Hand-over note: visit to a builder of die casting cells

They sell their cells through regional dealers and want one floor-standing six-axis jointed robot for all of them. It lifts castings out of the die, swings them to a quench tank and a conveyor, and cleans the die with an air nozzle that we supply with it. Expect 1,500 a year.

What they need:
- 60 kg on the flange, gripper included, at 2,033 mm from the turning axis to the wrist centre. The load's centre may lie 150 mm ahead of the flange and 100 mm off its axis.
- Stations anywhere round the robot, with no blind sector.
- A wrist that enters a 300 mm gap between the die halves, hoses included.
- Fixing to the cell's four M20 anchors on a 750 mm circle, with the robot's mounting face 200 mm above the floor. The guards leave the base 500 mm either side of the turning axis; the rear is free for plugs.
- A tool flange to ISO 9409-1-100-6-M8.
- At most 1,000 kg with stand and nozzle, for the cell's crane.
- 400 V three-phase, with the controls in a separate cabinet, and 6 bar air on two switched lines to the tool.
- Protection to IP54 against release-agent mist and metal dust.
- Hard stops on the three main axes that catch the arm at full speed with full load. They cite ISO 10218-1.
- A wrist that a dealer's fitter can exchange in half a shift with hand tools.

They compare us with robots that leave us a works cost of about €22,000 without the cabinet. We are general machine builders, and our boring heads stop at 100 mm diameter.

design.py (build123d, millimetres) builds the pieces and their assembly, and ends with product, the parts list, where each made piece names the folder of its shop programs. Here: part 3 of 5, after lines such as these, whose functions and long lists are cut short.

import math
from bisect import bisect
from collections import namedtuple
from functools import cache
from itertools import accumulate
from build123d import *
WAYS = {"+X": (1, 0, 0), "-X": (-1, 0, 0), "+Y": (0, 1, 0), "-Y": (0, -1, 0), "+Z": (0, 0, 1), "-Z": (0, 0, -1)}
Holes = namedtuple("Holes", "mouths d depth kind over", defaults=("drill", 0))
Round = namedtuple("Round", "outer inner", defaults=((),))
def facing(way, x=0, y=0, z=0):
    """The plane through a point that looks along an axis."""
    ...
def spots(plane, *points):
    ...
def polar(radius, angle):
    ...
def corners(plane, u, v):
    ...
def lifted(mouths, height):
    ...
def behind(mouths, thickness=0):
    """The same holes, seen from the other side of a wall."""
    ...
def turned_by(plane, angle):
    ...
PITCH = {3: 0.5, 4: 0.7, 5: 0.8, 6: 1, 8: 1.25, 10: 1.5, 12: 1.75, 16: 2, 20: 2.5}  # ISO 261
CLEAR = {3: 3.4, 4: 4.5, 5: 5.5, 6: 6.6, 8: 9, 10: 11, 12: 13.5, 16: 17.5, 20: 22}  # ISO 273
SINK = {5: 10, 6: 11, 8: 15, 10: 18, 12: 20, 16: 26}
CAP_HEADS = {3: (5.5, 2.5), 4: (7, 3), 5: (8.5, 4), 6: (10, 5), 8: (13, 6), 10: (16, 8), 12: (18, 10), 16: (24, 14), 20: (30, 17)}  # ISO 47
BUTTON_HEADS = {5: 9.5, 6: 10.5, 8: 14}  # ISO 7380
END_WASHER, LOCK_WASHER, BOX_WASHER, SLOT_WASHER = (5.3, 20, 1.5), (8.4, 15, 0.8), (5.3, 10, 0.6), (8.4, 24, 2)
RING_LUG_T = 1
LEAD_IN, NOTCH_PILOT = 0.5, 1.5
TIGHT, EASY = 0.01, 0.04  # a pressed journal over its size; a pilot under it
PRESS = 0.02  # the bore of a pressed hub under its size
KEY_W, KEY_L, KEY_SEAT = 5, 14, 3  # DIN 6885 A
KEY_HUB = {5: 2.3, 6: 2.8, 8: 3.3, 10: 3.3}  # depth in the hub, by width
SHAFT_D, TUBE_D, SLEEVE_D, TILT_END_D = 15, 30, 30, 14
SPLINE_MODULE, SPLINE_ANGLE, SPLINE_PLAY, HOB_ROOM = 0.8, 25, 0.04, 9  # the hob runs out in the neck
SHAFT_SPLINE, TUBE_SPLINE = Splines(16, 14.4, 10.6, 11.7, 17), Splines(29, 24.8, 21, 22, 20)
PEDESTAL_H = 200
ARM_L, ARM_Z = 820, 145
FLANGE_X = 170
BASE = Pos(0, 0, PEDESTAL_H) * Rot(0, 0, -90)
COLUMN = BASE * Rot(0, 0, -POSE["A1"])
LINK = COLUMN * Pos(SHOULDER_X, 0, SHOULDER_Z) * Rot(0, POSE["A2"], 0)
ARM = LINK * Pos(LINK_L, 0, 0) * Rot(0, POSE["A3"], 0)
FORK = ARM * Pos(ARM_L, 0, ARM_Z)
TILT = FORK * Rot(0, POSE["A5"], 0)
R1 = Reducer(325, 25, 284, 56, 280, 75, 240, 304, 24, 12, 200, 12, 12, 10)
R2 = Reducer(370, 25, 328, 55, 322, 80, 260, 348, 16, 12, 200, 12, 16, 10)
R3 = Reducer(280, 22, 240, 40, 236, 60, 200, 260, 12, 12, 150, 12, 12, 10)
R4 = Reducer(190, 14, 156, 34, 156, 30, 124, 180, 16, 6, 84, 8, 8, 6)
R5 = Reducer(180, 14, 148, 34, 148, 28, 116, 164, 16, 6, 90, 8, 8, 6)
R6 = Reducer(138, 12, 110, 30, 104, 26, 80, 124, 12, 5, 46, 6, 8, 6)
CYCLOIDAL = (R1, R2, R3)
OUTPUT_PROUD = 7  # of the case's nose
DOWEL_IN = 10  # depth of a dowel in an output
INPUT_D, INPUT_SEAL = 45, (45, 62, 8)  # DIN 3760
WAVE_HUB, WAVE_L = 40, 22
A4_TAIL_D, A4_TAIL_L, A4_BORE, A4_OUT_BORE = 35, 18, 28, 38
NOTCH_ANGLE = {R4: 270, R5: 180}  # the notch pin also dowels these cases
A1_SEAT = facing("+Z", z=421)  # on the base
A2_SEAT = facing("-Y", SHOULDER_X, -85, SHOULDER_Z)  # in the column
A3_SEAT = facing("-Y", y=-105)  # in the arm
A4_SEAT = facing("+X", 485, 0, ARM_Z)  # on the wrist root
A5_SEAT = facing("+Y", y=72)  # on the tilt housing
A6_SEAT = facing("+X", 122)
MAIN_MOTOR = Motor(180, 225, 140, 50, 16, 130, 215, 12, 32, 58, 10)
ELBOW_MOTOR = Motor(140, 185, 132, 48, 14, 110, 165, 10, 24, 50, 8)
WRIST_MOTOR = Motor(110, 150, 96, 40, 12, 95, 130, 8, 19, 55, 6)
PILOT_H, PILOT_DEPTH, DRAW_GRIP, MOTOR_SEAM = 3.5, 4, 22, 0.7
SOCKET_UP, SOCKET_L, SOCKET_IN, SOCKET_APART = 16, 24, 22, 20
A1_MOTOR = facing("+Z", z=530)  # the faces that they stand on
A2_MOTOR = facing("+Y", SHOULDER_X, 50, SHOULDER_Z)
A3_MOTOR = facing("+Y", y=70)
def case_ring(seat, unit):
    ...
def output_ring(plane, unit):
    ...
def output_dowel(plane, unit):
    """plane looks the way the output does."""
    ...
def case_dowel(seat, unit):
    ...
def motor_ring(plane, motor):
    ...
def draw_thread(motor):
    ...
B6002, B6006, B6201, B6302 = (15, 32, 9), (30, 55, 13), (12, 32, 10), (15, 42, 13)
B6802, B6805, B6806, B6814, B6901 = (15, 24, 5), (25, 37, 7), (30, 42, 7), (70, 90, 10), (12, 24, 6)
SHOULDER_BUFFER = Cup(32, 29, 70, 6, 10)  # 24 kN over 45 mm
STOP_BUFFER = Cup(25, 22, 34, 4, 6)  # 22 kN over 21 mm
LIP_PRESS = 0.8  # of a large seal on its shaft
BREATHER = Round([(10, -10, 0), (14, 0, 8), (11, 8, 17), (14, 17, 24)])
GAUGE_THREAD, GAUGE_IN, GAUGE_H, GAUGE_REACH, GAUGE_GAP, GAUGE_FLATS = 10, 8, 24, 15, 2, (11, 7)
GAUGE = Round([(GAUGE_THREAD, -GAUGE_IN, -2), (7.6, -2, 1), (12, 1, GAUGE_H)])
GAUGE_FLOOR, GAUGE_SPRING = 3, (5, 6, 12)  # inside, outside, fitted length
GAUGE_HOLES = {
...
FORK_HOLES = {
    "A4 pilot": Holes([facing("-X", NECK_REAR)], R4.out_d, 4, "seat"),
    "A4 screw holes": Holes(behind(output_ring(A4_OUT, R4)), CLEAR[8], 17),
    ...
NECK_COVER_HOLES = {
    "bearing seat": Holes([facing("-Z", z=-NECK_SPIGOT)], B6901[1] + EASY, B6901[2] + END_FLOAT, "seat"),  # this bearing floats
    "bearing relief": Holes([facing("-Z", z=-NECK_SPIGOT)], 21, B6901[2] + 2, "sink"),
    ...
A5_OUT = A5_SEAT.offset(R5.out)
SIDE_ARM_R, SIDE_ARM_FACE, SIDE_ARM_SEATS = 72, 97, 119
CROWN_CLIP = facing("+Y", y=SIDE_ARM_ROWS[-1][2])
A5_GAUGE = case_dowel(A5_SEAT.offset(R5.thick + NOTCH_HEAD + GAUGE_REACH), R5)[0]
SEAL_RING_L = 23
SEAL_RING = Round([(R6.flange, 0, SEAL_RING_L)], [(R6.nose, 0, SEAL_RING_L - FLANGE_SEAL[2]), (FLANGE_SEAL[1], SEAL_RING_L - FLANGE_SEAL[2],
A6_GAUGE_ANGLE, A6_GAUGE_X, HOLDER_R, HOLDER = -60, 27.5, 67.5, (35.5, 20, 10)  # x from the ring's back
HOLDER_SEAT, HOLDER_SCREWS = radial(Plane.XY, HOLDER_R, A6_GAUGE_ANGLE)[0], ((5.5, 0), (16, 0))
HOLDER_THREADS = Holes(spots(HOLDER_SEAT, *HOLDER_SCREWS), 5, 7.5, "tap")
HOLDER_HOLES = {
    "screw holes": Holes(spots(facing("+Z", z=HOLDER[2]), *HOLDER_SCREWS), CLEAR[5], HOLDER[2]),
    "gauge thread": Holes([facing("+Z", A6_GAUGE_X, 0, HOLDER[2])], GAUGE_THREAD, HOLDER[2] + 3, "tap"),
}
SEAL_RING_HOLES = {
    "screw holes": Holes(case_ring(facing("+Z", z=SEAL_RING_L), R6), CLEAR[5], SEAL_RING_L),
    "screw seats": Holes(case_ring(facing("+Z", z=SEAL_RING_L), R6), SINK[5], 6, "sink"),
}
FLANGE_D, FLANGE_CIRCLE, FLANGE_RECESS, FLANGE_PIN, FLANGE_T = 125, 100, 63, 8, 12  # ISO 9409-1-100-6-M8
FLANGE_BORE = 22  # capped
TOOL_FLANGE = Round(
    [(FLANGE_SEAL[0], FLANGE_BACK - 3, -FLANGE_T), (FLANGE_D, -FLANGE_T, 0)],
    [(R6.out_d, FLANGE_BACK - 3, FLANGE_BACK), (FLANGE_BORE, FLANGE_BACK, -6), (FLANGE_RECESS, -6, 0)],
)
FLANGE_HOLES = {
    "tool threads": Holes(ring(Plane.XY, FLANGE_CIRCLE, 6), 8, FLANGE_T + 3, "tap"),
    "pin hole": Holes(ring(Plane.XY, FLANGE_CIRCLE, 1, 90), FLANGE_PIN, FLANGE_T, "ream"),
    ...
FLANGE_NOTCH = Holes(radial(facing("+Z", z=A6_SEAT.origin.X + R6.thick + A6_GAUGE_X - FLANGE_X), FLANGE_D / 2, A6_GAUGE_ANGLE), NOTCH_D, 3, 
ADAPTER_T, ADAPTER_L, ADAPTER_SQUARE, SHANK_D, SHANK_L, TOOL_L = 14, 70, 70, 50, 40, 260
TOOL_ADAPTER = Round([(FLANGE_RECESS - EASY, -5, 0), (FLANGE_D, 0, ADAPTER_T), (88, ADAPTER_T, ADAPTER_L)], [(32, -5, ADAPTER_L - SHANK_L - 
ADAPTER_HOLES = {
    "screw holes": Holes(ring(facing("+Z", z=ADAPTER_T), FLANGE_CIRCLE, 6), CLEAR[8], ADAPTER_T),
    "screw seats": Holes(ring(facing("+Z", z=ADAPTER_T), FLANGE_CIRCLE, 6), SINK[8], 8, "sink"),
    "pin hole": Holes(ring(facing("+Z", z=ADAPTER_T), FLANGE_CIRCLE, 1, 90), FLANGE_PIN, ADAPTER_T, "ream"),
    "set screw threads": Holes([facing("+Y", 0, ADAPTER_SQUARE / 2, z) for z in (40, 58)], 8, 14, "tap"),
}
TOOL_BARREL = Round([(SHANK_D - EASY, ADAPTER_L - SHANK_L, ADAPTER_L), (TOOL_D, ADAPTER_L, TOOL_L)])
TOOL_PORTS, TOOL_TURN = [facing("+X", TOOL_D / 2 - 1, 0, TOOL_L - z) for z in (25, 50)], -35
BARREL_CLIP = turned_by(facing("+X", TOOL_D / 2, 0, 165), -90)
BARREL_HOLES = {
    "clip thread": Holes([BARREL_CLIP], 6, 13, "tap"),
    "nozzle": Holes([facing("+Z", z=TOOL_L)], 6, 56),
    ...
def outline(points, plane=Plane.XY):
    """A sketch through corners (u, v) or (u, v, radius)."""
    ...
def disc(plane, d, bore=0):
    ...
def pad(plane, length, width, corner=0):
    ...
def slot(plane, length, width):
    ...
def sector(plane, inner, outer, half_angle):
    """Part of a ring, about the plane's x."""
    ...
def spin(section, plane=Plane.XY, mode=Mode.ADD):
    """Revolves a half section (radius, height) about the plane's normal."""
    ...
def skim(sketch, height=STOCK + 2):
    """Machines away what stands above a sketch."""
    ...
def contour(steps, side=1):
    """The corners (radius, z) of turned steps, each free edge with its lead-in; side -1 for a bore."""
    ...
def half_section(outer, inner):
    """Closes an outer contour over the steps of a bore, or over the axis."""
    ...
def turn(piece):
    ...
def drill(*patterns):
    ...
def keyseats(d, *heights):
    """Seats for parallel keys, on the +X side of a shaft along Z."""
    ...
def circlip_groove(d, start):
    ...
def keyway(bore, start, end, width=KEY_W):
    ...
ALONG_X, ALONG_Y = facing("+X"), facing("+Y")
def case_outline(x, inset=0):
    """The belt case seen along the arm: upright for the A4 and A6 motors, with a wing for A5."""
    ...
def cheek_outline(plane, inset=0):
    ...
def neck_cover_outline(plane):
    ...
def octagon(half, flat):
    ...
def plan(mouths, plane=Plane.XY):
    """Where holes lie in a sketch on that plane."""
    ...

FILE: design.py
def make_floor_plate():
    with BuildPart() as plate:
        with BuildSketch():
            Polygon(*octagon(PLATE_HALF, PLATE_FLAT))
            Circle(PLATE_HOLE / 2, mode=Mode.SUBTRACT)
            with PolarLocations(ANCHOR_CIRCLE / 2, 4, 45):
                Circle(CLEAR[20] / 2, mode=Mode.SUBTRACT)
        extrude(amount=PLATE_T)
    return plate.part


def make_pedestal_top():
    with BuildPart() as plate:
        with BuildSketch():
            Polygon(*octagon(PLATE_HALF, PLATE_FLAT))
            Circle(PLATE_HOLE / 2, mode=Mode.SUBTRACT)
        extrude(amount=-PLATE_T)
        drill(*PEDESTAL_HOLES.values())
    return plate.part


def make_pedestal_wall():
    inner_flat = WALL_FLAT - WALL_T * math.tan(math.radians(22.5))
    with BuildPart() as wall:
        with BuildSketch():
            add(outline([(*p, WALL_BEND + WALL_T) for p in octagon(WALL_HALF, WALL_FLAT)]))
            add(outline([(*p, WALL_BEND) for p in octagon(WALL_HALF - WALL_T, inner_flat)]), mode=Mode.SUBTRACT)
            split(bisect_by=facing("+X", WALL_GAP))
        extrude(amount=PEDESTAL_H - 2 * PLATE_T)
    return wall.part


def make_cable_tray():
    with BuildPart() as tray:
        with BuildSketch(facing("+Z", z=TRAY_Z)):
            Circle(DRUM_R - 0.5)
            Circle(TRAY_HOLE / 2, mode=Mode.SUBTRACT)
            with Locations(TRAY_PORT):
                Circle(TRAY_GROMMET[1] / 2, mode=Mode.SUBTRACT)
            with Locations(plan(BASE_HOLES["tray threads"].mouths)):
                Circle(CLEAR[6] / 2, mode=Mode.SUBTRACT)
        extrude(amount=TRAY_T)
        drill(TRAY_THREADS)
    return tray.part


def make_stop_ring():
    _, tube_d, tube_l = CRUSH_TUBE
    with BuildPart() as piece:
        extrude(disc(STOP_RING_TOP, 2 * STOP_RING_R, R1.nose + 1), -STOP_RING_T)
        extrude(sector(STOP_RING_TOP, *STOP_RING_SECTOR), -STOP_RING_T)
        skim(sector(STOP_RING_TOP, *STOP_SLOT), -STOP_RING_T)
        for tip in TUBE_TIPS:  # room for the folds, and a socket against whose inner wall the tube lies
            skim(pad(tip, FOLD_ROOM, 2 * STOP_RING_T), tube_l - TUBE_SOCKET)
            skim(pad(spots(tip, (0.5, 0))[0], tube_d + 1, 2 * STOP_RING_T), tube_l)
        drill(STOP_RING_HOLES, TUBE_THREADS)
    return piece.part


def make_slider_keeper():
    with BuildPart() as keeper:
        extrude(sector(SLIDER_SOLE, *SLIDER_HEAD), KEEPER_T)
        drill(Holes(behind(KEEPER_THREADS.mouths), CLEAR[10], KEEPER_T))
    return keeper.part


def make_bearing_retainer():
    with BuildPart() as plate:
        with BuildSketch():
            SlotOverall(*RETAINER)
            Circle(RETAINER_BORE / 2, mode=Mode.SUBTRACT)
            with Locations(*RETAINER_SCREWS):
                Circle(CLEAR[4] / 2, mode=Mode.SUBTRACT)
        extrude(amount=RETAINER_T)
    return plate.part


def make_nut_bar():
    with BuildPart() as bar:
        extrude(slot(facing("+Z", NUT_BAR_MIDDLE), NUT_BAR_L, NUT_BAR_W), -NUT_BAR_T)
        drill(NUT_BAR_THREADS)
    return bar.part


def roll_shell(start):
    section = pad(Plane((*polar(DRUM_R + DRUM_T / 2, start), DRUM_Z + DRUM_H / 2), (*polar(1, start), 0), (*polar(1, start - 90), 0)), DRUM_T, DRUM_H)
    revolve(section, Axis.Z, DRUM_ARC)
    drill(Holes(lifted(BASE_HOLES["drum threads"].mouths, DRUM_T), CLEAR[6], 2 * DRUM_T, over=1))


def make_front_shell():
    with BuildPart() as shell:
        roll_shell(-DRUM_ARC / 2)
        drill(Holes(SERVICE_MOUTHS, CLEAR[6], 2 * DRUM_T, over=1))
    return shell.part


def make_rear_shell():
    with BuildPart() as shell:
        roll_shell(180 - DRUM_ARC / 2)
        start = 180 - BOX_WINDOW_ARC / 2
        window = pad(Plane((*polar(DRUM_R, start), BOX_Z), (*polar(1, start), 0), (*polar(1, start - 90), 0)), 20, BOX_WINDOW_H)
        revolve(window, Axis.Z, BOX_WINDOW_ARC, mode=Mode.SUBTRACT)
    return shell.part

def make_box_panel():
    z = TRAY_Z + TRAY_T
    angle = [(PANEL_X, z + PANEL_H), (PANEL_X, z, PANEL_BEND + PANEL_T), (PANEL_X + PANEL_FOOT, z), (PANEL_X + PANEL_FOOT, z + PANEL_T)]
    angle += [(PANEL_X + PANEL_T, z + PANEL_T, PANEL_BEND), (PANEL_X + PANEL_T, z + PANEL_H)]
    with BuildPart() as panel:
        extrude(outline(angle, facing("-Y")), PANEL_W / 2, both=True)
        for box in BOXES:
            skim(pad(box, PANEL_WINDOW, PANEL_WINDOW, 20), -PANEL_T)
        drill(ENTRY_THREADS, Holes(PANEL_SCREWS + PANEL_FEET, CLEAR[6], PANEL_T))
    return panel.part


def box_outline(open_middle, port=CLEAR[6]):
    """The junction boxes' extruded section, with a screw port in each corner."""
    with BuildSketch() as section:
        RectangleRounded(BOX_SIDE, BOX_SIDE, BOX_SIDE / 2 - BOX_SCREWS)
        if open_middle:
            add(outline([(*p, 8) for p in octagon(BOX_SIDE / 2 - BOX_WALL, BOX_SCREWS - 15)]), mode=Mode.SUBTRACT)
        with GridLocations(2 * BOX_SCREWS, 2 * BOX_SCREWS, 2, 2):
            Circle(port / 2, mode=Mode.SUBTRACT)
    return section.sketch


def make_junction_box():
    with BuildPart() as box:
        extrude(box_outline(True, 6 - PITCH[6]), BOX_L)
        drill(BOX_THREADS, BOX_EARTH)
    return box.part


def make_box_gasket():
    with BuildPart() as gasket:
        extrude(box_outline(True), GASKET_T)
    return gasket.part


def make_socket_lid():
    with BuildPart() as lid:
        extrude(box_outline(False), -LID_T)
        skim(pad(Plane.XY, *MOTOR_SOCKET_CUT, 3), -LID_T)
        drill(MOTOR_SOCKET_THREADS)
    return lid.part


def make_board_lid():
    with BuildPart() as lid:
        extrude(box_outline(False), -LID_T)
        drill(Holes([Plane.XY], DATA_SOCKET_D + 0.4, LID_T), DATA_SOCKET_THREADS, STANDOFF_THREADS)
    return lid.part


def make_resolver_board():
    with BuildPart() as board:
        with BuildSketch():
            Rectangle(BOARD_SIDE, BOARD_SIDE)
            with GridLocations(2 * BOARD_SCREWS, 2 * BOARD_SCREWS, 2, 2):
                Circle(BOARD_HOLE / 2, mode=Mode.SUBTRACT)
        extrude(amount=BOARD_T)
    return board.part


def make_skirt():
    with BuildPart() as skirt:
        extrude(disc(COLUMN_SOLE, 2 * SKIRT_R), SKIRT_T)
        fillet(skirt.edges().sort_by(Axis.Z)[-1], SKIRT_EDGE)
        with BuildSketch(COLUMN_SOLE):
            Circle(SKIRT_HOLE / 2)
            with Locations((SKIRT_SLOT_X, 0)):
                SlotOverall(*SKIRT_SLOT, rotation=90)
        extrude(amount=SKIRT_T, mode=Mode.SUBTRACT)
        skim(sector(DOG_SEAT, DOG[0] - 2, DOG[1] + 2, DOG[2] + 1), SKIRT_T)
        skim(pad(turned_by(facing("+Z", *polar(SKIRT_R, SKIRT_NOTCH_AT), COLUMN_Z), SKIRT_NOTCH_AT), 2 * SKIRT_NOTCH[0], SKIRT_NOTCH[1], 10), -SKIRT_T)
        drill(*SKIRT_HOLES.values())
    return skirt.part


def make_link_cover():
    with BuildPart() as cover:
        with BuildSketch():
            RectangleRounded(*LINK_COVER_SIZE, 30)
            with Locations(plan(LINK_HOLES["cover threads"].mouths, LINK_COVER)):
                Circle(CLEAR[6] / 2, mode=Mode.SUBTRACT)
        extrude(amount=LINK_COVER_T)
    return cover.part


def make_elbow_cover():
    with BuildPart() as cover:
        with BuildSketch():
            Circle(ELBOW_COVER_D / 2)
            with Locations(plan(LINK_HOLES["elbow cover threads"].mouths, ELBOW_COVER)):
                Circle(CLEAR[6] / 2, mode=Mode.SUBTRACT)
        extrude(amount=ELBOW_COVER_T)
    return cover.part


def make_cheek_gasket():
    with BuildPart() as gasket:
        with BuildSketch():
            add(cheek_outline(Plane.XY))
            add(cheek_outline(Plane.XY, CHEEK_RIM), mode=Mode.SUBTRACT)
            with Locations(CHEEK_SCREWS):
                Circle(CLEAR[5] / 2, mode=Mode.SUBTRACT)
        extrude(amount=GASKET_T)
    return gasket.part


def make_valve_box():
    """Folded from sheet; its corners are welded tight and ground round."""
    length, width, height = VALVE_BOX

    def block(inset, bend):
        with BuildPart() as solid:
            extrude(pad(VALVE_FLOOR.offset(inset), length - 2 * inset, width - 2 * inset), height)
            fillet(solid.edges().sort_by(Axis.Z)[:-4], bend)  # all but the rim
        return solid.part

    with BuildPart() as box:
        add(block(0, VALVE_BOX_BEND + VALVE_BOX_T))
        add(block(VALVE_BOX_T, VALVE_BOX_BEND), mode=Mode.SUBTRACT)
        drill(*VALVE_BOX_HOLES)
    return box.part


def make_valve_lid():
    with BuildPart() as lid:
        with BuildSketch():
            RectangleRounded(*VALVE_BOX[:2], 4)
            with Locations(plan(POSTS, VALVE_FLOOR)):
                Circle(CLEAR[6] / 2, mode=Mode.SUBTRACT)
        extrude(amount=VALVE_LID_T)
    return lid.part


def make_lid_rim(thick):
    """The frame on the valve lid, or the gasket under it, drawn pressed."""
    length, width, _ = VALVE_BOX
    with BuildPart() as frame:
        with BuildSketch():
            RectangleRounded(length, width, 4)
            Rectangle(length - 2 * LID_RIM, width - 2 * LID_RIM, mode=Mode.SUBTRACT)
            with Locations(plan(POSTS, VALVE_FLOOR)):
                RectangleRounded(POST_SIDE, POST_SIDE, 4)
                Circle(CLEAR[6] / 2, mode=Mode.SUBTRACT)
        extrude(amount=thick)
    return frame.part


def make_corner_post():
    with BuildPart() as post:
        extrude(pad(Plane.XY, POST_SIDE, POST_SIDE), POST_H)
        drill(POST_THREADS)
    return post.part


def make_clamp_half():
    """Two of these close round the conduit."""
    with BuildPart() as clamp:
        with BuildSketch(ALONG_X) as section:
            Rectangle(CLAMP_W, CLAMP_H, align=(Align.CENTER, Align.MIN))
            fillet(section.vertices().group_by(Axis.Y)[0], 2)
            with Locations((0, CLAMP_H)):
                Circle(CLAMP_BORE / 2, mode=Mode.SUBTRACT)
        extrude(amount=CLAMP_L / 2, both=True)
        drill(CLAMP_HOLES)
    return clamp.part


# ================================================================ turned and milled pieces


def motor_slots(name):
    floors, length, width, _ = MOTOR_SLOTS[name]
    return [slot(spots(floor, ((TAKE_UP - SLACKEN) / 2, 0))[0], length + SLACKEN + TAKE_UP, width) for floor in floors]


def make_motor_plate():
    with BuildPart() as plate:
        extrude(case_outline(ARM_REAR), -MOTOR_PLATE_T)
        for name, (*_, depth) in MOTOR_SLOTS.items():
            for floor in motor_slots(name):
                skim(floor, depth)
        drill(*MOTOR_PLATE_HOLES.values())
    return plate.part


def make_stop_slider():
    with BuildPart() as slider:
        extrude(sector(STOP_RING_TOP, *SLIDER_HEAD), SLIDER_HEAD_T)
        extrude(sector(STOP_RING_TOP, *SLIDER_TONGUE), -STOP_RING_T - SLIDER_PLAY)
        drill(KEEPER_THREADS)
    return slider.part


def make_stop_dog():
    with BuildPart() as dog:
        extrude(sector(DOG_SEAT, *DOG), DOG_T)
        drill(*DOG_HOLES.values())
    return dog.part


def make_crush_tube():
    bore, outside, length = CRUSH_TUBE
    with BuildPart() as tube:
        extrude(disc(Plane.XY, outside, bore), length)
    return tube.part


def make_crush_cup(cup):
    with BuildPart() as piece:
        spin(half_section([(cup.d / 2, 0), (cup.d / 2, cup.length)], ()))
        drill(Holes([facing("+Z", z=cup.length)], cup.bore, cup.length - cup.floor, "sink"), Holes([facing("-Z")], CLEAR[cup.screw], cup.floor))
    return piece.part


def bracket_outline(stock=0):
    """Seen from the side: it reaches out round the stop dog's way. stock: on the foot and the top."""
    (thick, height), top = BRACKET_FOOT, A1_NOTCH_Z + stock
    low, high, near, far = BRACKET_Z - height / 2, BRACKET_Z + height / 2, A1_NOTCH_R - A1_NOTCH_L / 2, A1_NOTCH_R + A1_NOTCH_L / 2
    points = [(BRACKET_R - stock, low), (BRACKET_R + thick, low), (BRACKET_R + thick, high - 6, 6), (far, high + 26, 10), (far, top), (near, top), (near, high + near - BRACKET_R, 10)]
    return outline(points + [(BRACKET_R - stock, high - stock)], Plane((BRACKET_W / 2, 0, 0), WAYS["-Y"], WAYS["-X"]))


def make_notch_bracket():
    with BuildPart() as bracket:
        extrude(bracket_outline(), BRACKET_W)
        with BuildSketch(facing("-Y", 0, -A1_NOTCH_R, A1_NOTCH_Z)):
            RegularPolygon(NOTCH_D / 2, 4)
        extrude(amount=A1_NOTCH_L, both=True, mode=Mode.SUBTRACT)
        drill(*BRACKET_HOLES.values())
    return bracket.part


def make_gauge_holder():
    length, width, thick = HOLDER
    with BuildPart() as holder:
        extrude(pad(facing("+Z", length / 2), length, width), thick)
        drill(*HOLDER_HOLES.values())
    return holder.part


def spline_gaps(spline, z, play):
    r = SPLINE_MODULE * spline.teeth / 2
    gap = tooth_gap(r, SPLINE_MODULE, play, r - 1.25 * SPLINE_MODULE, spline.tip / 2 + 0.3, SPLINE_ANGLE)
    with BuildSketch(facing("+Z", z=z)) as gaps:
        with PolarLocations(0, spline.teeth, 180 / spline.teeth):
            add(gap)
    return gaps.sketch


def socket_corners(spline):
    """The outline of a splined socket."""
    r, half = SPLINE_MODULE * spline.teeth / 2, 180 / spline.teeth
    flank = [(radius, half - math.degrees(gap_angle(radius, r, SPLINE_MODULE, -SPLINE_PLAY, SPLINE_ANGLE))) for radius in (spline.bore / 2 - 0.05, r - 0.3, r + 0.2, spline.tip / 2 + 0.2)]
    tooth = [(radius, -angle) for radius, angle in flank] + flank[::-1]
    return [polar(radius, 2 * half * k + angle) for k in range(spline.teeth) for radius, angle in tooth]


def keyed_shaft(shaft):
    turn(shaft)
    for d, z in shaft.keys:
        keyseats(d, z)


def make_drive_shaft(shaft, spline):
    mouth = facing("+Z", z=shaft.outer[-1][2])
    with BuildPart() as piece:
        keyed_shaft(shaft)
        if not shaft.inner:
            drill(Holes([mouth], spline.bore, spline.length + CHIP_ROOM, "seat"))
        skim(outline(socket_corners(spline), mouth), -spline.length)
    return piece.part


def make_wrist_shaft():
    with BuildPart() as piece:
        keyed_shaft(WRIST_SHAFT)
        skim(spline_gaps(SHAFT_SPLINE, WRIST_SHAFT.outer[0][1], SPLINE_PLAY), SHAFT_SPLINE.length)
    return piece.part


def make_tilt_shaft():
    with BuildPart() as piece:
        keyed_shaft(TILT_SHAFT)
        circlip_groove(B6201[0], TILT_CLIP_Z)
        circlip_groove(TILT_END_D, PINION_END)
    return piece.part


def gap_angle(radius, pitch_radius, module, backlash, angle=PRESSURE_ANGLE):
    """Half the angle between two involute teeth, at that radius."""
    pressure = math.radians(angle)
    rolled = math.acos(min(1, pitch_radius * math.cos(pressure) / radius))
    return (math.pi * module / 2 + backlash) / (2 * pitch_radius) + math.tan(rolled) - rolled - math.tan(pressure) + pressure


def tooth_gap(pitch_radius, module, backlash, root, tip, angle=PRESSURE_ANGLE):
    """One gap, on the +X side of the wheel's centre."""
    radii = [root + (tip - root) * k / 5 for k in range(6)]
    flank = [polar(r, math.degrees(gap_angle(r, pitch_radius, module, backlash, angle))) for r in radii]
    other = [(x, -y) for x, y in flank]
    with BuildSketch() as gap:
        with BuildLine():
            Spline(other)
            Line(other[-1], flank[-1])
            Spline(flank[::-1])
            Line(flank[0], other[0])
        make_face()
    return gap.sketch


def spur_gear(teeth, blank):
    r = SPUR_MODULE * teeth / 2
    gap = tooth_gap(r, SPUR_MODULE, SPUR_BACKLASH, r - 1.25 * SPUR_MODULE, r + 1.2 * SPUR_MODULE)
    with BuildSketch() as gaps:
        with PolarLocations(0, teeth, 180 / teeth):
            add(gap)
    turn(blank)
    skim(gaps.sketch, SPUR_W)


def make_a4_pinion():
    with BuildPart() as pinion:
        spur_gear(SPUR_TEETH[0], A4_PINION)
        circlip_groove(SHAFT_D, PINION_CLIP_Z)
        skim(spline_gaps(SHAFT_SPLINE, A4_PINION.outer[0][1], SPLINE_PLAY), SHAFT_SPLINE.length)
    return pinion.part


def make_a4_wheel():
    with BuildPart() as wheel:
        spur_gear(SPUR_TEETH[1], A4_WHEEL)
        keyway(*A4_WHEEL.inner[0])
    return wheel.part


def bevel_point(height):
    """Radius and z on a mitre gear's back cone, so far above the pitch cone."""
    return BEVEL_PITCH_R + height * math.sqrt(0.5), BEVEL_PITCH_R - height * math.sqrt(0.5)


def bevel_contour(steps):
    r, z = bevel_point(BEVEL_ADDENDUM)
    return [(r * BEVEL_FRONT / z, BEVEL_FRONT), (r, z), (r + z - BEVEL_BACK, BEVEL_BACK), (steps[0][0] / 2, BEVEL_BACK), *contour(steps)[2:]]


def bevel_gear(blank):
    """The blank with its teeth: each gap runs from the back cone toward the apex."""
    cone = BEVEL_PITCH_R * math.sqrt(2)
    back_cone = Plane((0, 0, 2 * BEVEL_PITCH_R), (1, 0, -1), (1, 0, 1))
    heel = back_cone * tooth_gap(cone, BEVEL_MODULE, BEVEL_BACKLASH, cone - BEVEL_DEDENDUM, cone + BEVEL_ADDENDUM + 0.4).face()
    with BuildPart() as gap:
        loft([heel.transform_geometry(Matrix([[f, 0, 0, 0], [0, f, 0, 0], [0, 0, f, 0]])) for f in (0.65, 1.05)], ruled=True)
    spin(half_section(bevel_contour(blank.outer), blank.inner), turned_by(Plane.XY, 180 + BEVEL_HALF_PITCH))
    add([Rot(0, 0, 2 * BEVEL_HALF_PITCH * k) * gap.part for k in range(BEVEL_TEETH)], mode=Mode.SUBTRACT)


def make_bevel_pinion(blank, keys):
    with BuildPart() as pinion:
        bevel_gear(blank)
        keyseats(SHAFT_D, *keys)
        drill(PINION_THREAD)
    return pinion.part


def make_bevel_sleeve():
    with BuildPart() as sleeve:
        bevel_gear(BEVEL_SLEEVE)
        keyseats(SLEEVE_D, PINION_KEYS[0])
    return sleeve.part


def make_tube_bevel():
    with BuildPart() as quill:
        bevel_gear(TUBE_BEVEL)
        circlip_groove(B6805[0], QUILL_REAR + END_FLOAT)
        skim(spline_gaps(TUBE_SPLINE, TUBE_BEVEL.outer[-1][1], SPLINE_PLAY), TUBE_SPLINE.length)
    return quill.part


def make_shaft_bevel():
    with BuildPart() as wheel:
        bevel_gear(SHAFT_BEVEL)
        keyway(*SHAFT_BEVEL.inner[0])
    return wheel.part


def make_cartridge(size):
    with BuildPart() as cartridge:
        turn(size)
        extrude(pad(Plane.XY, CARTRIDGE_FLATS, 100), 100, mode=Mode.INTERSECT)
        drill(*CARTRIDGE_HOLES.values())
    return cartridge.part


def make_spacer(size):
    with BuildPart() as spacer:
        turn(size)
    return spacer.part


def make_zeroing_cartridge():
    with BuildPart() as cartridge:
        turn(GAUGE)
        across, height = GAUGE_FLATS
        for side in (1, -1):
            skim(pad(facing("+Z", side * across, 0, GAUGE_H - height), across, across), height)
        drill(*GAUGE_HOLES.values())
    return cartridge.part


def make_gauge_pin():
    groove, outside, thick = GAUGE_CLIP
    with BuildPart() as pin:
        spin(half_section(GAUGE_PIN, ()))
        skim(disc(facing("-Z", z=-GAUGE_IN + 0.05), outside, groove), thick + 0.05)
    return pin.part


def make_notch_pin():
    with BuildPart() as pin:
        turn(NOTCH_PIN)
        drill(PIN_NOTCH)
    return pin.part


def make_gauge_spring():
    inside, outside, length = GAUGE_SPRING
    with BuildPart() as spring:
        extrude(disc(Plane.XY, outside, inside), length)
    return spring.part


def make_wrist_root():
    with BuildPart() as root:
        turn(WRIST_ROOT)
        drill(*ROOT_HOLES.values())
    return root.part


def make_neck_cover():
    with BuildPart() as cover:
        extrude(neck_cover_outline(Plane.XY), NECK_COVER_T)
        extrude(disc(Plane.XY, NECK_BORE - EASY), -NECK_SPIGOT)
        chamfer(cover.edges().sort_by(Axis.Z)[0], LEAD_IN)
        drill(*NECK_COVER_HOLES.values())
    return cover.part


def make_seal_ring():
    with BuildPart() as piece:
        turn(SEAL_RING)
        skim(pad(HOLDER_SEAT, 4 * SEAL_RING_L, 40))
        drill(*SEAL_RING_HOLES.values(), HOLDER_THREADS)
    return piece.part


def make_tool_flange():
    with BuildPart() as flange:
        turn(TOOL_FLANGE)
        drill(*FLANGE_HOLES.values(), FLANGE_NOTCH)
    return flange.part


def make_tool_adapter():
    with BuildPart() as adapter:
        turn(TOOL_ADAPTER)
        with BuildSketch(facing("+Z", z=ADAPTER_T)):
            Circle(FLANGE_D)
            Rectangle(ADAPTER_SQUARE, ADAPTER_SQUARE, mode=Mode.SUBTRACT)
        extrude(amount=ADAPTER_L, mode=Mode.SUBTRACT)
        drill(*ADAPTER_HOLES.values())
    return adapter.part


def make_tool_barrel():
    with BuildPart() as barrel:
        turn(TOOL_BARREL)
        drill(*BARREL_HOLES.values())
    return barrel.part


# ================================================================ bought units


def motor_outline(z, side):
    """A square with its corners stepped in for the flange screws."""
    half, step = side / 2, side * 0.16
    corner = [(half, half - 1.3 * step), (half - 0.3 * step, half - step), (half - 0.8 * step, half - step), (half - step, half - 0.8 * step), (half - step, half - 0.3 * step), (half - 1.3 * step, half)]
    return outline([p for c, s in ((1, 0), (0, 1), (-1, 0), (0, -1)) for p in [(c * x - s * y, s * x + c * y) for x, y in corner]], facing("+Z", z=z))


def motor_sockets(motor):
    """The mouths of the angled power and resolver sockets."""
    x = motor.side / 2 + SOCKET_UP
    if motor is WRIST_MOTOR:
        return [facing("-Z", x, y, 2 * SOCKET_IN - motor.length - SOCKET_L) for y in (SOCKET_APART, -SOCKET_APART)]
    return [facing("+Y", x, SOCKET_L, z - motor.length) for z in (SOCKET_IN, -SOCKET_IN)]


def motor_rooms(motor):
    """Diameter, from and to of the stator, the brake and the resolver."""
    brake = -motor.length + 0.2 * motor.side
    return (0.8 * motor.side, brake + 8, -motor.flange - 8), (0.64 * motor.side, -motor.length, brake), (52, -motor.length - 28, -motor.length - 8)


def make_motor_housing(motor):
    end = -motor.length - motor.cap_l
    cap_flat = min(0.36 * motor.cap_side, 0.62 * motor.circle - motor.cap_side / 2)
    with BuildPart() as housing:
        extrude(pad(Plane.XY, motor.side, motor.side, 10), -motor.flange)
        seam = -MOTOR_SEAM * motor.length  # between the stator's housing and the brake's
        for start, stop, side in ((0, seam + 1, motor.side), (seam + 1, seam - 1, motor.side - 2), (seam - 1, -motor.length, motor.side)):
            extrude(motor_outline(start, side), stop - start)
        extrude(outline(octagon(motor.cap_side / 2, cap_flat), facing("+Z", z=end)), motor.cap_l)
        chamfer(housing.faces().sort_by(Axis.Z)[0].edges(), 3)
        turn(Round([(motor.side / 4.5, end - motor.side / 10, end + 1)]))  # cap over the shaft's hand drive
        turn(Round([(motor.pilot - EASY, -1, PILOT_H)]))
        for mouth, d in zip(motor_sockets(motor), (23, 17)):
            root = mouth.offset(-SOCKET_L).origin
            extrude(pad(facing("-X", root.X + d / 2 + 1, root.Y, root.Z), d + 4, d + 4, 4), root.X + d / 2 + 3 - motor.cap_side / 2)
            extrude(disc(mouth, d), -SOCKET_L)
        for d, start, stop in motor_rooms(motor):
            skim(disc(facing("+Z", z=start), d), stop - start)
        skim(disc(facing("+Z", z=end + 4), motor.shaft + 0.1), 400)
        drill(Holes(motor_ring(Plane.XY, motor), CLEAR[motor.screw], motor.flange))
    return housing.part


def make_motor_insert(motor, room):
    """The stator (0), brake (1) or resolver (2)."""
    d, start, stop = motor_rooms(motor)[room]
    with BuildPart() as insert:
        turn(Round([(d, start, stop)], [(motor.shaft + 1 if room else 0.45 * motor.side + 1, start, stop)]))
    return insert.part


def make_motor_rotor(motor):
    _, start, stop = motor_rooms(motor)[0]
    with BuildPart() as rotor:
        turn(Round([(motor.shaft, 4.1 - motor.length - motor.cap_l, start + 0.1), (0.45 * motor.side, start + 0.1, stop - 0.1), (motor.shaft, stop - 0.1, motor.shaft_l)]))
        with BuildSketch(facing("+X", z=motor.shaft_l - 20)):
            SlotOverall(36, motor.key, rotation=90)
        extrude(amount=motor.shaft / 2 + KEY_HUB[motor.key] - 0.3)
        drill(draw_thread(motor))
    return rotor.part


def race(unit):
    """The outer diameter of a reducer's main bearings."""
    return unit.nose - unit.thick / 2 - 4


def reducer_pilot(d):
    """h7, in an H7 seat."""
    return d - 0.03


def make_reducer_case(unit):
    nose, hub = unit.out - OUTPUT_PROUD, INPUT_D if unit in CYCLOIDAL else WAVE_HUB
    with BuildPart() as case:
        inner = [(hub + 0.2, -unit.depth, 5 - unit.depth), (race(unit), 5 - unit.depth, nose)]
        turn(Round([(reducer_pilot(unit.body), -unit.depth, 0), (unit.flange, 0, unit.thick), (unit.nose - EASY, unit.thick, nose)], inner))
        teeth = (-14, 28) if unit in CYCLOIDAL else (5 - unit.depth, WAVE_L - 4)  # pin ring or circular spline
        extrude(disc(facing("+Z", z=teeth[0]), race(unit) + 2, unit.out_d + 0.2), teeth[1])
        drill(Holes(case_ring(facing("+Z", z=unit.thick), unit), CLEAR[unit.screw], unit.thick))
        if unit in NOTCH_ANGLE:
            drill(Holes(case_dowel(facing("+Z", z=unit.thick), unit), NOTCH_SHANK + EASY, unit.thick))
    return case.part


def make_reducer_output(unit):
    """The carrier with its discs and cranks, or the flexspline on its output ring."""
    face, low = facing("+Z", z=unit.out), 5.1 - unit.depth
    bores = {R4: [(A4_OUT_BORE, 6, unit.out)], R5: [(27, 6, unit.out - B6201[2]), (B6201[1], unit.out - B6201[2], unit.out)], R6: [(FLANGE_BORE, 6, unit.out)]}
    inner = [(INPUT_D + 0.2, low, low + 20), (INPUT_D + 7, low + 20, unit.out)] if unit in CYCLOIDAL else [(unit.out_d - 3, low, 6), *bores[unit]]
    with BuildPart() as output:
        turn(Round([(reducer_pilot(unit.out_d), low, unit.out)], inner))
        drill(output_threads(unit), Holes(output_dowel(face, unit), unit.dowel, DOWEL_IN))
    return output.part


def output_threads(unit):
    return Holes(output_ring(facing("+Z", z=unit.out), unit), unit.out_screw, 2 * unit.out_screw)


def make_main_bearing(unit):
    with BuildPart() as bearing:
        turn(Round([(race(unit), 0, unit.thick - 2)], [(reducer_pilot(unit.out_d) + 0.08, 0, unit.thick - 2)]))
    return bearing.part

def make_input_gear(motor, length):
    """Keyed and screwed to the motor's shaft, in the motor's frame."""
    end = [facing("+Z", z=length)]
    with BuildPart() as gear:
        turn(Round([(INPUT_D, PILOT_DEPTH + 1, length)]))
        drill(Holes([facing("-Z")], motor.shaft + EASY, motor.shaft_l), Holes(end, CLEAR[8], length), Holes(end, SINK[8], length - motor.shaft_l - DRAW_GRIP))
        keyway(motor.shaft, 0, motor.shaft_l, motor.key)
    return gear.part


def make_wave_generator(unit):
    start, hollow = 1 - unit.depth, unit is R4
    outer = [(WAVE_HUB, start, start + 4.2), (unit.out_d - 3.1, start + 4.2, start + WAVE_L)]
    with BuildPart() as wave:
        if hollow:
            turn(Round([(A4_TAIL_D + 4 * TIGHT, start - A4_TAIL_L, start - 3), (WAVE_HUB, start - 3, start + 4.2), outer[1]], [(A4_BORE, start - A4_TAIL_L, start + WAVE_L)]))
            with BuildSketch(facing("+X", A4_TAIL_D / 2 - 1, 0, start - A4_TAIL_L + SPUR_W / 2)):
                SlotOverall(KEY_L - 2, KEY_W, rotation=90)
            extrude(amount=3)
        else:
            turn(Round(outer, [(SHAFT_D - PRESS if unit is R5 else SHAFT_D, start, start + WAVE_L)]))
            keyway(SHAFT_D, start, start + WAVE_L)
    return wave.part


def make_lip_seal(size):
    bore, outside, width = size
    r, big = bore / 2 - min(LIP_PRESS, bore / 50), outside / 2
    wall = (big - r) / 4
    with BuildPart() as seal:
        spin([(r + wall, 0), (big, 0), (big, width), (big - wall, width), (big - wall, wall), (r + 2 * wall, wall), (r + wall, 0.8 * width), (r, 0.8 * width), (r, 0.6 * width)])
    return seal.part


def make_inner_ring(size):
    bore, outside, width = size
    with BuildPart() as piece:
        extrude(disc(Plane.XY, bore + 0.32 * (outside - bore), bore), width)
    return piece.part


def make_outer_ring(size):
    bore, outside, width = size
    with BuildPart() as piece:
        extrude(disc(Plane.XY, outside + TIGHT, bore + 0.32 * (outside - bore) + 0.6), width)
    return piece.part


def make_bush(size):
    bore, outside, width = size
    with BuildPart() as bush:
        extrude(disc(Plane.XY, outside + 3 * TIGHT, bore + 0.07), width)
    return bush.part


def pitch_radius(teeth):
    return teeth * BELT_PITCH / (2 * math.pi)


def make_pulley(teeth, bore, set_screw=False, pressed=False):
    """One pulley of each pair has no rims, so that the belt slides on."""
    r, on_motor = pitch_radius(teeth) - BELT_LAND, bore == WRIST_MOTOR.shaft
    with BuildPart() as pulley:
        with BuildSketch(facing("+Z", z=PULLEY_BOSS)):
            Circle(r)
            with PolarLocations(r - 0.6, teeth):
                Circle(1.6, mode=Mode.SUBTRACT)
        extrude(amount=PULLEY_L - PULLEY_BOSS)
        for z in () if on_motor or teeth == LARGE_PULLEY else (PULLEY_BOSS, PULLEY_L - PULLEY_RIM):
            extrude(disc(facing("+Z", z=z), 2 * r + 4.5), PULLEY_RIM)
        extrude(disc(Plane.XY, bore + (3.8 if bore == SLEEVE_D else 5)), PULLEY_BOSS)
        skim(disc(Plane.XY, bore + EASY / 2 if on_motor else bore - PRESS if pressed else bore), PULLEY_L)
        keyway(bore, 0, PULLEY_L, WRIST_MOTOR.key if on_motor else KEY_W)
        if set_screw:
            drill(PULLEY_THREAD)
    return pulley.part


def make_belt(first, second, centres, roller=None):
    """Round a pulley at the origin, one further along X, and a roller placed from the second; teeth only on the free runs"""
    tooth_in, tooth_r = BELT_LAND + 0.45, 1.5
    wheels = [(Vector(0, 0), pitch_radius(first), 18), (Vector(centres, 0), pitch_radius(second), 18)]  # centre, radius, length without teeth
    if roller:
        wheels.append((Vector(centres, 0) + roller, TENSIONER_D / 2 + tooth_in + tooth_r, 0))
    runs = list(zip(wheels, wheels[1:] + wheels[:1]))
    normals = [math.degrees(math.atan2((b - a).Y, (b - a).X) - math.acos((ra - rb) / (b - a).length)) for (a, ra, _), (b, rb, _) in runs]

    def loop(offset):
        with BuildSketch() as sketch:
            with BuildLine():
                for k, ((a, ra, _), (b, rb, _)) in enumerate(runs):
                    wrap = (normals[k] - normals[k - 1]) % 360
                    ThreePointArc(*[a + polar(ra + offset, normals[k] - share * wrap) for share in (1, 0.5, 0)])
                    Line(a + polar(ra + offset, normals[k]), b + polar(rb + offset, normals[k]))
            make_face()
        return sketch.sketch

    teeth = [
        a + polar(ra - tooth_in, normal) + polar(s, normal + 90)
        for ((a, ra, start), (b, _, end)), normal in zip(runs, normals) for s in range(start, int((b - a).length) - end - 1, BELT_PITCH)
    ]
    back, land = loop(BELT_BACK), loop(-BELT_LAND)
    with BuildPart() as belt:
        with BuildSketch(facing("+Z", z=(PULLEY_L + PULLEY_BOSS - BELT_W) / 2)):
            add(back)
            add(land, mode=Mode.SUBTRACT)
            with Locations(teeth):
                Circle(tooth_r)
        extrude(amount=BELT_W)
    return belt.part


def make_tensioner_hub():
    """Turned about its screw until the belt is tight, then clamped."""
    top = TENSIONER_FOOT + PULLEY_L
    with BuildPart() as hub:
        extrude(disc(Plane.XY, 20), TENSIONER_FOOT)
        extrude(disc(facing("+Z", -TENSIONER_THROW, 0, TENSIONER_FOOT), TENSIONER_HUB), PULLEY_L)
        mouth = [facing("+Z", z=top)]
        drill(Holes(mouth, CLEAR[8], top), Holes(mouth, SINK[8], top - TENSIONER_GRIP))
        with BuildSketch(facing("+Z", -15, 0, top)):
            RegularPolygon(2.5, 6, major_radius=False)
        extrude(amount=-6, mode=Mode.SUBTRACT)
    return hub.part


def make_tensioner_roller():
    start = TENSIONER_FOOT + PULLEY_BOSS + 0.5
    with BuildPart() as roller:
        turn(Round([(TENSIONER_D, start, start + 19)], [(TENSIONER_HUB + 0.06, start, start + 19)]))
    return roller.part


def make_coupling():
    half = COUPLING_L / 2
    with BuildPart() as coupling:
        turn(Round([(COUPLING_D, -half, half)], [(WRIST_MOTOR.shaft + EASY, -half, 0), (SHAFT_D - PRESS, 0, half)]))
        keyway(WRIST_MOTOR.shaft, -half, 0, WRIST_MOTOR.key)
        keyway(SHAFT_D, 0, half)
        drill(COUPLING_THREAD)
    return coupling.part


def make_key():
    with BuildPart() as key:
        with BuildSketch(facing("+X", -KEY_SEAT)):
            SlotOverall(KEY_L, KEY_W, rotation=90)
        extrude(amount=KEY_W)
    return key.part


@cache
def make_screw(standard, d, length):
    with BuildPart() as screw:
        spin([(0, -length), (d / 2 - 0.6, -length), (d / 2, 0.6 - length), (d / 2, 0), (0, 0)])
        top, key = 0, d / 2
        if standard == "ISO4762":
            top, (head, key) = d, CAP_HEADS[d]
            spin([(0, 0), (head / 2, 0), (head / 2, 0.9 * d), (head / 2 - 0.09 * d, d), (0, d)])
        if standard == "ISO7380":
            top, key = 0.55 * d, round(0.62 * d)
            spin([(0, 0), (BUTTON_HEADS[d] / 2, 0), (BUTTON_HEADS[d] / 2, top, 0.75 * top), (0, top)])
        with BuildSketch(facing("+Z", z=top)):
            RegularPolygon(key / 2, 6, major_radius=False)
        extrude(amount=-0.4 * d, mode=Mode.SUBTRACT)
    return screw.part


def make_washer(size):
    bore, outside, thick = size
    with BuildPart() as washer:
        extrude(disc(Plane.XY, outside, bore), thick)
    return washer.part


@cache
def make_dowel(d, length):
    with BuildPart() as dowel:
        turn(Round([(d, 0, length)]))
    return dowel.part


def make_buffer(size):
    d, height, stud, length = size
    with BuildPart() as buffer:
        turn(Round([(stud, -length, 0), (d, 0, height)]))
    return buffer.part


def make_breather():
    with BuildPart() as breather:
        turn(BREATHER)
    return breather.part


def make_circlip(size):
    groove, outside, thick = size
    with BuildPart() as clip:
        extrude(disc(Plane.XY, outside, groove), thick)
        skim(pad(facing("+Z", outside / 2), outside, 2), thick)
    return clip.part


def make_earth_bar():
    width, length, height = EARTH_BAR
    with BuildPart() as bar:
        extrude(pad(facing("+Z", y=(length - width) / 2), width, length, 1), height)
        ways = spots(EARTH_BAR_WAYS, *[((k - 2.5) * EARTH_BAR_PITCH, 0) for k in range(6)])
        for mouth in ways:  # the terminal screws
            extrude(disc(facing("+Z", 0, mouth.origin.Y, height), 6), 3)
        drill(Holes([facing("-Z")], CLEAR[8], height), Holes(ways, 4.5, width - 3))
    return bar.part


def make_entry_half(bore):
    with BuildPart() as half:
        with BuildSketch():
            RectangleRounded(ENTRY_SIDE, ENTRY_SIDE, 30)
            Circle(bore / 2, mode=Mode.SUBTRACT)
            with GridLocations(2 * ENTRY_SCREWS[0], 2 * ENTRY_SCREWS[1], 2, 2):
                Circle(CLEAR[5] / 2, mode=Mode.SUBTRACT)
            split(bisect_by=Plane.YZ)
        extrude(amount=ENTRY_T)
    return half.part


def make_standoff():
    with BuildPart() as standoff:
        with BuildSketch():
            RegularPolygon(2.75, 6, major_radius=False)
        extrude(amount=STANDOFF_H)
        extrude(disc(Plane.XY, 3), -LID_T)
        drill(STANDOFF_TOP)
    return standoff.part


def make_motor_socket():
    length, width, height = MOTOR_SOCKET
    with BuildPart() as socket:
        extrude(pad(Plane.XY, length + 22, width, 4), 4)
        extrude(pad(Plane.XY, length, width, 5), height)
        skim(pad(facing("+Z", z=12), length - 8, width - 8, 2), height)
        extrude(pad(Plane.XY, MOTOR_SOCKET_CUT[0] - 2, MOTOR_SOCKET_CUT[1] - 2, 3), -SOCKET_BACK)
        drill(Holes(lifted(MOTOR_SOCKET_THREADS.mouths, 4), CLEAR[4], 4))
    return socket.part


def make_data_socket():
    with BuildPart() as socket:
        extrude(pad(Plane.XY, 26, 26, 3), 3)
        turn(Round([(DATA_SOCKET_D, -LID_T - 2, 0), (21, 0, 20)]))
        drill(Holes([facing("+Z", z=20)], 17, 12), Holes(lifted(DATA_SOCKET_THREADS.mouths, 3), CLEAR[3], 3))
    return socket.part


def make_service_unit():
    height, width, depth = SERVICE_UNIT
    with BuildPart() as unit:
        extrude(pad(Plane.XY, height, width, 6), depth)
        for z in (20, 42, 64):  # joints of its four modules
            with BuildSketch(facing("+Z", z=z)):
                Rectangle(height + 2, width + 2)
                RectangleRounded(height - 4, width - 4, 4, mode=Mode.SUBTRACT)
            extrude(amount=3, mode=Mode.SUBTRACT)
        for port in SERVICE_OUTLETS + SERVICE_INLETS:
            extrude(disc(port, 20), -SERVICE_STUB)
        spin([(0, 0), (17, 0), (17, 62, 10), (6, 62), (6, 76), (0, 76)], facing("-X", -height / 2, 24, 60))  # filter bowl
        drill(SERVICE_THREADS)
    return unit.part


def make_valve():
    length, width, height = VALVE_SIZE
    with BuildPart() as valve:
        extrude(pad(Plane.XY, length, width, 3), VALVE_THREADS.depth)
        extrude(pad(Plane.XY, length - 8, width - 36, 3), height)
        for y in (-22, 22):  # coils
            extrude(pad(facing("+Z", 0, y, height), 28, 34, 3), 26)
        for port in VALVE_PORTS:
            extrude(disc(port, FITTING_D), -FITTING_L)
        drill(VALVE_THREADS)
    return valve.part


def make_hose_block():
    with BuildPart() as block:
        extrude(pad(Plane.XY, *HOSE_BLOCK_SIZE[:2], 3), HOSE_BLOCK_SIZE[2])
        for port in HOSE_BLOCK_PORTS:
            extrude(disc(port, FITTING_D), -HOSE_BLOCK_SIZE[0] - 16)
            skim(disc(port, 4), -HOSE_BLOCK_SIZE[0] - 16)
        drill(Holes(spots(facing("+Z", z=HOSE_BLOCK_SIZE[2]), *plan(ARM_HOLES["hose block threads"].mouths, HOSE_BLOCK)), CLEAR[5], HOSE_BLOCK_SIZE[2]))
    return block.part


def make_fitting():
    with BuildPart() as fitting:
        turn(Round([(6, -5, 0), (FITTING_D, 0, FITTING_L)], [(3, -5, 4), (6, 4, FITTING_L)]))
    return fitting.part


def make_clip(bore):
    with BuildPart() as clip:
        with BuildSketch(ALONG_X):
            with Locations((-8, 0)):
                Rectangle(CLIP_REACH + 12, CLIP_T, align=Align.MIN)
            with Locations((CLIP_REACH, bore / 2 + CLIP_T)):
                Circle(bore / 2 + CLIP_T - 0.2)
                Circle(bore / 2 + 0.1, mode=Mode.SUBTRACT)
        extrude(amount=CLIP_W / 2, both=True)
        drill(Holes([facing("-Z")], CLEAR[6], CLIP_T))
    return clip.part


def make_edge_trim():
    length, width = SKIRT_SLOT
    with BuildPart() as trim:
        for z, height, lip in ((-SKIRT_T, SKIRT_T, 0), (0, 3, 2), (-SKIRT_T - 3, 3, 2)):
            with BuildSketch(facing("+Z", z=z)):
                SlotOverall(length + 2 * lip, width + 2 * lip, rotation=90)
                SlotOverall(length - 8, width - 8, rotation=90, mode=Mode.SUBTRACT)
            extrude(amount=height)
    return trim.part


def make_sealing_cap(bore, height, wall):
    with BuildPart() as cap:
        turn(Round([(bore + 0.08, 0, height)]))
        skim(disc(facing("+Z", z=wall), bore - 2 * wall), height)
    return cap.part


def make_grommet(size):
    bore, groove, outside, t = size
    with BuildPart() as grommet:
        spin([(bore / 2, -t - 2.5), (outside / 2, -t - 2.5, 1.5), (outside / 2, -t), (groove / 2, -t), (groove / 2, 0), (outside / 2, 0), (outside / 2, 2.5, 1.5), (bore / 2, 2.5)])
    return grommet.part


# ================================================================ places


def on(frame, planes, lift=0):
    return [frame * plane.offset(lift).location for plane in planes]


def along(place, *heights):
    return [place * Pos(0, 0, z) for z in heights]


def keyed(place, *keys):
    return [place * Pos(d / 2, 0, z) for d, z in keys]


def point(place, x=0, y=0, z=0):
    return [round(v, 3) for v in (place * Pos(x, y, z)).position]


def way(place, x=0, y=0, z=1):
    return [round(v, 7) for v in ((place * Pos(x, y, z)).position - place.position).normalized()]


FLIP = Rot(180, 0, 0)
REDUCERS = {
    "A1": (R1, BASE * A1_SEAT.location), "A2": (R2, COLUMN * A2_SEAT.location), "A3": (R3, ARM * A3_SEAT.location),
    "A4": (R4, ARM * A4_SEAT.location), "A5": (R5, TILT * A5_SEAT.location), "A6": (R6, TILT * A6_SEAT.location),
}
CASE = {axis: place for axis, (unit, place) in REDUCERS.items()}
OUTPUT = {
    **CASE, "A1": COLUMN * A1_SEAT.location, "A2": LINK * A2_OUT.offset(-R2.out).location,
    "A3": LINK * A3_OUT.offset(-R3.out).location, "A5": FORK * A5_SEAT.location,
}
MAIN_MOTORS = on(COLUMN, [turned_by(seat, angle) for seat, angle in zip(behind([A1_MOTOR, A2_MOTOR]), (90, 180))])
ELBOW = ARM * turned_by(behind([A3_MOTOR])[0], 90).location
WRIST_ROTORS = on(ARM, behind(WRIST_MOTORS))
WRIST_STATORS = [place * Rot(0, 0, angle) for place, angle in zip(WRIST_ROTORS, (-90, 90, -90))]
A4_LINE, A4_SHAFT_LINE = on(ARM, [facing("+X", z=ARM_Z), facing("+X", z=ARM_Z + SPUR_CENTRES)])
COUPLING = A4_SHAFT_LINE * Pos(0, 0, COUPLING_X)
A5_BELT, A6_BELT = on(ARM, [facing("-X", x, 0, ARM_Z) for x in (A5_PULLEY_X, A6_PULLEY_X)])
MOTOR_PULLEYS = [A5_BELT * Pos(A5_CENTRES, 0), A6_BELT * Pos(0, A6_CENTRES)]
TENSIONERS = on(FORK, TENSIONER_SEATS[:1], PULLEY_L) + on(FORK, TENSIONER_SEATS[1:])
PINIONS = [place * Rot(0, 0, BEVEL_HALF_PITCH) for place in on(FORK, CROSS_AXES) + on(TILT, [ALONG_X])]
CARTRIDGES = on(FORK, CROSS_AXES) + on(TILT, [ALONG_X])
TILT_LINE = TILT * facing("-Y").location
NECK_COVER = FORK * facing("+X", NECK_FRONT).location
BELT_COVER = FORK * facing("-Y", y=-CHEEK_OUT - GASKET_T).location
FLANGE = TILT * facing("+X", FLANGE_X).location
TOOL = FLANGE * Rot(0, 0, TOOL_TURN)
SOCKET_LID, BOARD_LID = on(BASE, LIDS)
ENTRY_HALVES = {name: [place, place * Rot(0, 0, 180)] for name, place in zip(("Motor", "Data"), on(BASE, ENTRIES))}
CLAMPS = on(BASE, [TRAY_CLAMP]) + on(COLUMN, SKIRT_CLAMPS) + on(LINK, LINK_CLAMPS) + on(ARM, [ARM_CLAMP])
EARTHS = on(BASE, [MAINS_EARTH]) + on(COLUMN, [COLUMN_EARTH]) + on(ARM, [ARM_EARTH]) + on(LINK, [LINK_EARTH])
BOX_EARTHS = [on(place, BOX_EARTH.mouths)[0] for place in on(BASE, BOXES, GASKET_T)]
QUILL = FORK * facing("-X", A5_APEX).location
GAUGE_HOLDER = CASE["A6"] * Pos(0, 0, R6.thick) * HOLDER_SEAT.location
GAUGES = (
    on(COLUMN, SKIRT_HOLES["gauge thread"].mouths) + on(LINK, LINK_HOLES["gauge thread"].mouths)
    + on(FORK, [A4_GAUGE, A5_GAUGE]) + on(GAUGE_HOLDER, HOLDER_HOLES["gauge thread"].mouths)
)
NOTCH_PINS = (
    on(COLUMN, COLUMN_HOLES["notch pin hole"].mouths) + [on(CASE[axis], case_dowel(Plane.XY, unit), unit.thick)[0] for axis, unit in (("A4", R4), ("A5", R5))] + on(ARM, [A3_NOTCH])
)
BREATHERS = on(FORK, FORK_HOLES["breather thread"].mouths) + on(COLUMN, A1_VENT)
CLIPS = on(ARM, [ARM_CLIP]) + on(FORK, [NECK_CLIP, CROWN_CLIP]) + on(TOOL, [BARREL_CLIP])

BEARINGS = {
    "Pinion bearing": (B6002, along(PINIONS[0], BEVEL_SHOULDER) + [p for place in PINIONS[1:] for p in along(place, BEVEL_SHOULDER, INNER_BELT - B6002[2])]),
    "Pulley bearing": (B6302, along(PINIONS[0], OUTER_BELT - B6302[2])),
    "A4 shaft bearing": (B6002, along(A4_SHAFT_LINE, PINION_BEARING_X, PINION_BEARING_X + B6002[2])),
    "Tube bearing": (B6806, along(A4_LINE, BULKHEAD.origin.X, ARM_L + A4_OUT.origin.X)),
    "Root bearing": (B6805, along(A4_LINE, ROOT_BEARING_X)),
    "A6 shaft bearing": (B6802, along(A4_LINE, A6_SHAFT.outer[0][1], BORE_BEARING_X)),
    "Cover bearing": (B6901, along(A4_LINE, COVER_BEARING_X)),
    "A5 input bearing": (B6201, along(TILT_LINE, A5_BEARING_Z)),
    "Sleeve bearing": (B6806, along(TILT_LINE, BEVEL_SHOULDER)),
    "Trunnion bearing": (B6006, along(TILT_LINE, INNER_BELT - B6006[2])),
    "Tilt bearing": (B6814, along(TILT_LINE, INNER_BELT - B6814[2])),
}


def clamp_screws(*places):
    return [p for place in places for p in on(place, CLAMP_HOLES.mouths, CLAMP_H)]


def case_screws(axis, length, lift=0):
    unit, place = REDUCERS[axis]
    return CAP, unit.screw, length, on(place, case_ring(Plane.XY, unit), unit.thick + lift)


def output_screws(axis, length, grip):
    unit = REDUCERS[axis][0]
    return CAP, unit.out_screw, length, on(OUTPUT[axis], output_threads(unit).mouths, grip)


def motor_screws(motor, length, *places):
    return CAP, motor.screw, length, [p for place in places for p in on(place, behind(motor_ring(Plane.XY, motor), motor.flange))]


CAP, BUTTON, GRUB = "ISO4762", "ISO7380", "ISO4026"
# Standard, thread, length, places. Screws in the drives are set with thread locker.
SCREWS = {
    "Foot bolt": (CAP, 20, 50, on(BASE, FOOT_BOLTS)),
    "Tray screw": (CAP, 6, 16, on(BASE, BASE_HOLES["tray threads"].mouths, TRAY_T)),
    "Panel screw": (CAP, 6, 12, on(BASE, PANEL_FEET)),
    "Box screw": (CAP, 6, 20, on(BASE, PANEL_SCREWS)),
    "Lid screw": (CAP, 6, 20, on(BASE, [m for lid in LIDS for m in corners(lid, BOX_SCREWS, BOX_SCREWS)])),
    "Box earth screw": (CAP, 5, 8, [place * Pos(0, 0, BOX_WASHER[2] + RING_LUG_T) for place in BOX_EARTHS]),
    "Entry screw": (CAP, 5, 16, on(BASE, ENTRY_THREADS.mouths, ENTRY_T)),
    "Motor socket screw": (CAP, 4, 10, on(SOCKET_LID, MOTOR_SOCKET_THREADS.mouths, 4)),
    "Data socket screw": (CAP, 3, 8, on(BOARD_LID, DATA_SOCKET_THREADS.mouths, 3)),
    "Board screw": (CAP, 3, 8, on(BOARD_LID, behind(STANDOFF_THREADS.mouths, LID_T + STANDOFF_H + BOARD_T))),
    "Drum screw": (BUTTON, 6, 12, on(BASE, BASE_HOLES["drum threads"].mouths, DRUM_T)),
    "Service unit screw": (BUTTON, 6, 12, on(BASE, behind(SERVICE_MOUTHS, DRUM_T + EASY))),
    "Earth screw": (CAP, 8, 12, [place * Pos(0, 0, LOCK_WASHER[2] + (RING_LUG_T if n else 0)) for n, place in enumerate(EARTHS)]),
    "Earth bar screw": (CAP, 8, 20, on(BASE, [BASE_EARTH], EARTH_BAR[2])),
    "Keeper screw": (CAP, 10, 25, on(BASE, KEEPER_THREADS.mouths, KEEPER_T)),
    "Crush tube screw": (GRUB, 8, TUBE_SCREW_L, on(BASE, TUBE_THREADS.mouths)),
    "Dog screw": (CAP, 12, 25, on(COLUMN, DOG_SCREWS, DOG_T - DOG_HOLES["screw seats"].depth)),
    "Bracket screw": (CAP, 8, 30, on(BASE, [BRACKET_SEAT], BRACKET_FOOT[0])),
    "Shoulder buffer screw": (CAP, SHOULDER_BUFFER.screw, 25, on(LINK, LINK_HOLES["A2 buffer threads"].mouths, SHOULDER_BUFFER.floor)),
    "Stop buffer screw": (CAP, STOP_BUFFER.screw, 12, on(LINK, LINK_HOLES["A3 buffer threads"].mouths, STOP_BUFFER.floor)),
    "Holder screw": (CAP, 5, 16, on(GAUGE_HOLDER, HOLDER_HOLES["screw holes"].mouths)),
    "Gauge cap": (GRUB, 8, 8, [place * Pos(0, 0, GAUGE_H + 2) for place in GAUGES]),
    "Nut bar screw": (CAP, 8, 16, on(ARM, LOCK_SCREWS, SLOT_WASHER[2])),
    "Tray clamp screw": (CAP, 6, 75, clamp_screws(CLAMPS[0])),
    "Skirt clamp screw": (CAP, 6, 75, clamp_screws(*CLAMPS[1:3])),
    "Link clamp screw": (CAP, 6, 80, clamp_screws(*CLAMPS[3:5])),
    "Arm clamp screw": (CAP, 6, 80, clamp_screws(CLAMPS[5])),
    "Clip screw": (CAP, 6, 12, [place * Pos(0, 0, CLIP_T) for place in CLIPS]),
    "A1 case screw": case_screws("A1", 65, STOP_RING_T),
    "A2 case screw": case_screws("A2", 45),
    "A3 case screw": case_screws("A3", 45),
    "A4 case screw": (CAP, R4.screw, 25, on(CASE["A4"], A4_CASE_SCREWS, R4.thick)),
    "A5 case screw": case_screws("A5", 25),
    "A6 case screw": case_screws("A6", 40, SEAL_RING_L - SEAL_RING_HOLES["screw seats"].depth),
    "A1 output screw": output_screws("A1", 40, A1_MOTOR.origin.Z - A1_OUT.origin.Z - COLUMN_HOLES["A1 screw seats"].depth),
    "A2 output screw": output_screws("A2", 55, A2_OUT.origin.Y - LINK_FLOOR),
    "A3 output screw": output_screws("A3", 50, A3_OUT.origin.Y - LINK_FLOOR),
    "A4 output screw": output_screws("A4", 25, NECK_FLOOR - A4_OUT.origin.X),
    "A5 output screw": output_screws("A5", 30, SIDE_ARM_SEATS - A5_OUT.origin.Y),
    "A6 output screw": (CAP, 8, 20, on(FLANGE, FLANGE_HOLES["screw seats"].mouths, -FLANGE_HOLES["screw seats"].depth)),
    "A1 motor screw": motor_screws(MAIN_MOTOR, 35, MAIN_MOTORS[0]),
    "A2 motor screw": motor_screws(MAIN_MOTOR, 35, MAIN_MOTORS[1]),
    "A3 motor screw": motor_screws(ELBOW_MOTOR, 30, ELBOW),
    "Draw screw": (CAP, 8, 40, [on(place, draw_thread(motor).mouths, DRAW_GRIP)[0] for place, motor in zip(MAIN_MOTORS + [ELBOW], (MAIN_MOTOR, MAIN_MOTOR, ELBOW_MOTOR))]),
    "Coupling screw": (GRUB, 6, 8, on(COUPLING, COUPLING_THREAD.mouths, 0.5)),
    "Pulley screw": (GRUB, 5, 8, [place * facing("-X", -WRIST_MOTOR.shaft / 2 - 8, 0, 14).location for place in MOTOR_PULLEYS]),
    "Tube pulley screw": (GRUB, 5, 5, [A5_BELT * facing("-X", -(TUBE_D - EASY) / 2 - 5, 0, 14).location]),
    "A5 tensioner screw": (CAP, 8, 45, along(TENSIONERS[0], TENSIONER_GRIP)),
    "A6 tensioner screw": (CAP, 8, 25, along(TENSIONERS[1], TENSIONER_GRIP)),
    "Wrist motor screw": motor_screws(WRIST_MOTOR, 25, *WRIST_STATORS),
    "Skirt screw": (CAP, 8, 25, on(COLUMN, SKIRT_SCREWS, SKIRT_T)),
    "Link cover screw": (BUTTON, 6, 16, on(LINK, LINK_HOLES["cover threads"].mouths, LINK_COVER_T)),
    "Elbow cover screw": (BUTTON, 6, 16, on(LINK, LINK_HOLES["elbow cover threads"].mouths, ELBOW_COVER_T)),
    "Root screw": (CAP, R4.screw, 90, on(CASE["A4"], ROOT_SCREWS, R4.thick)),
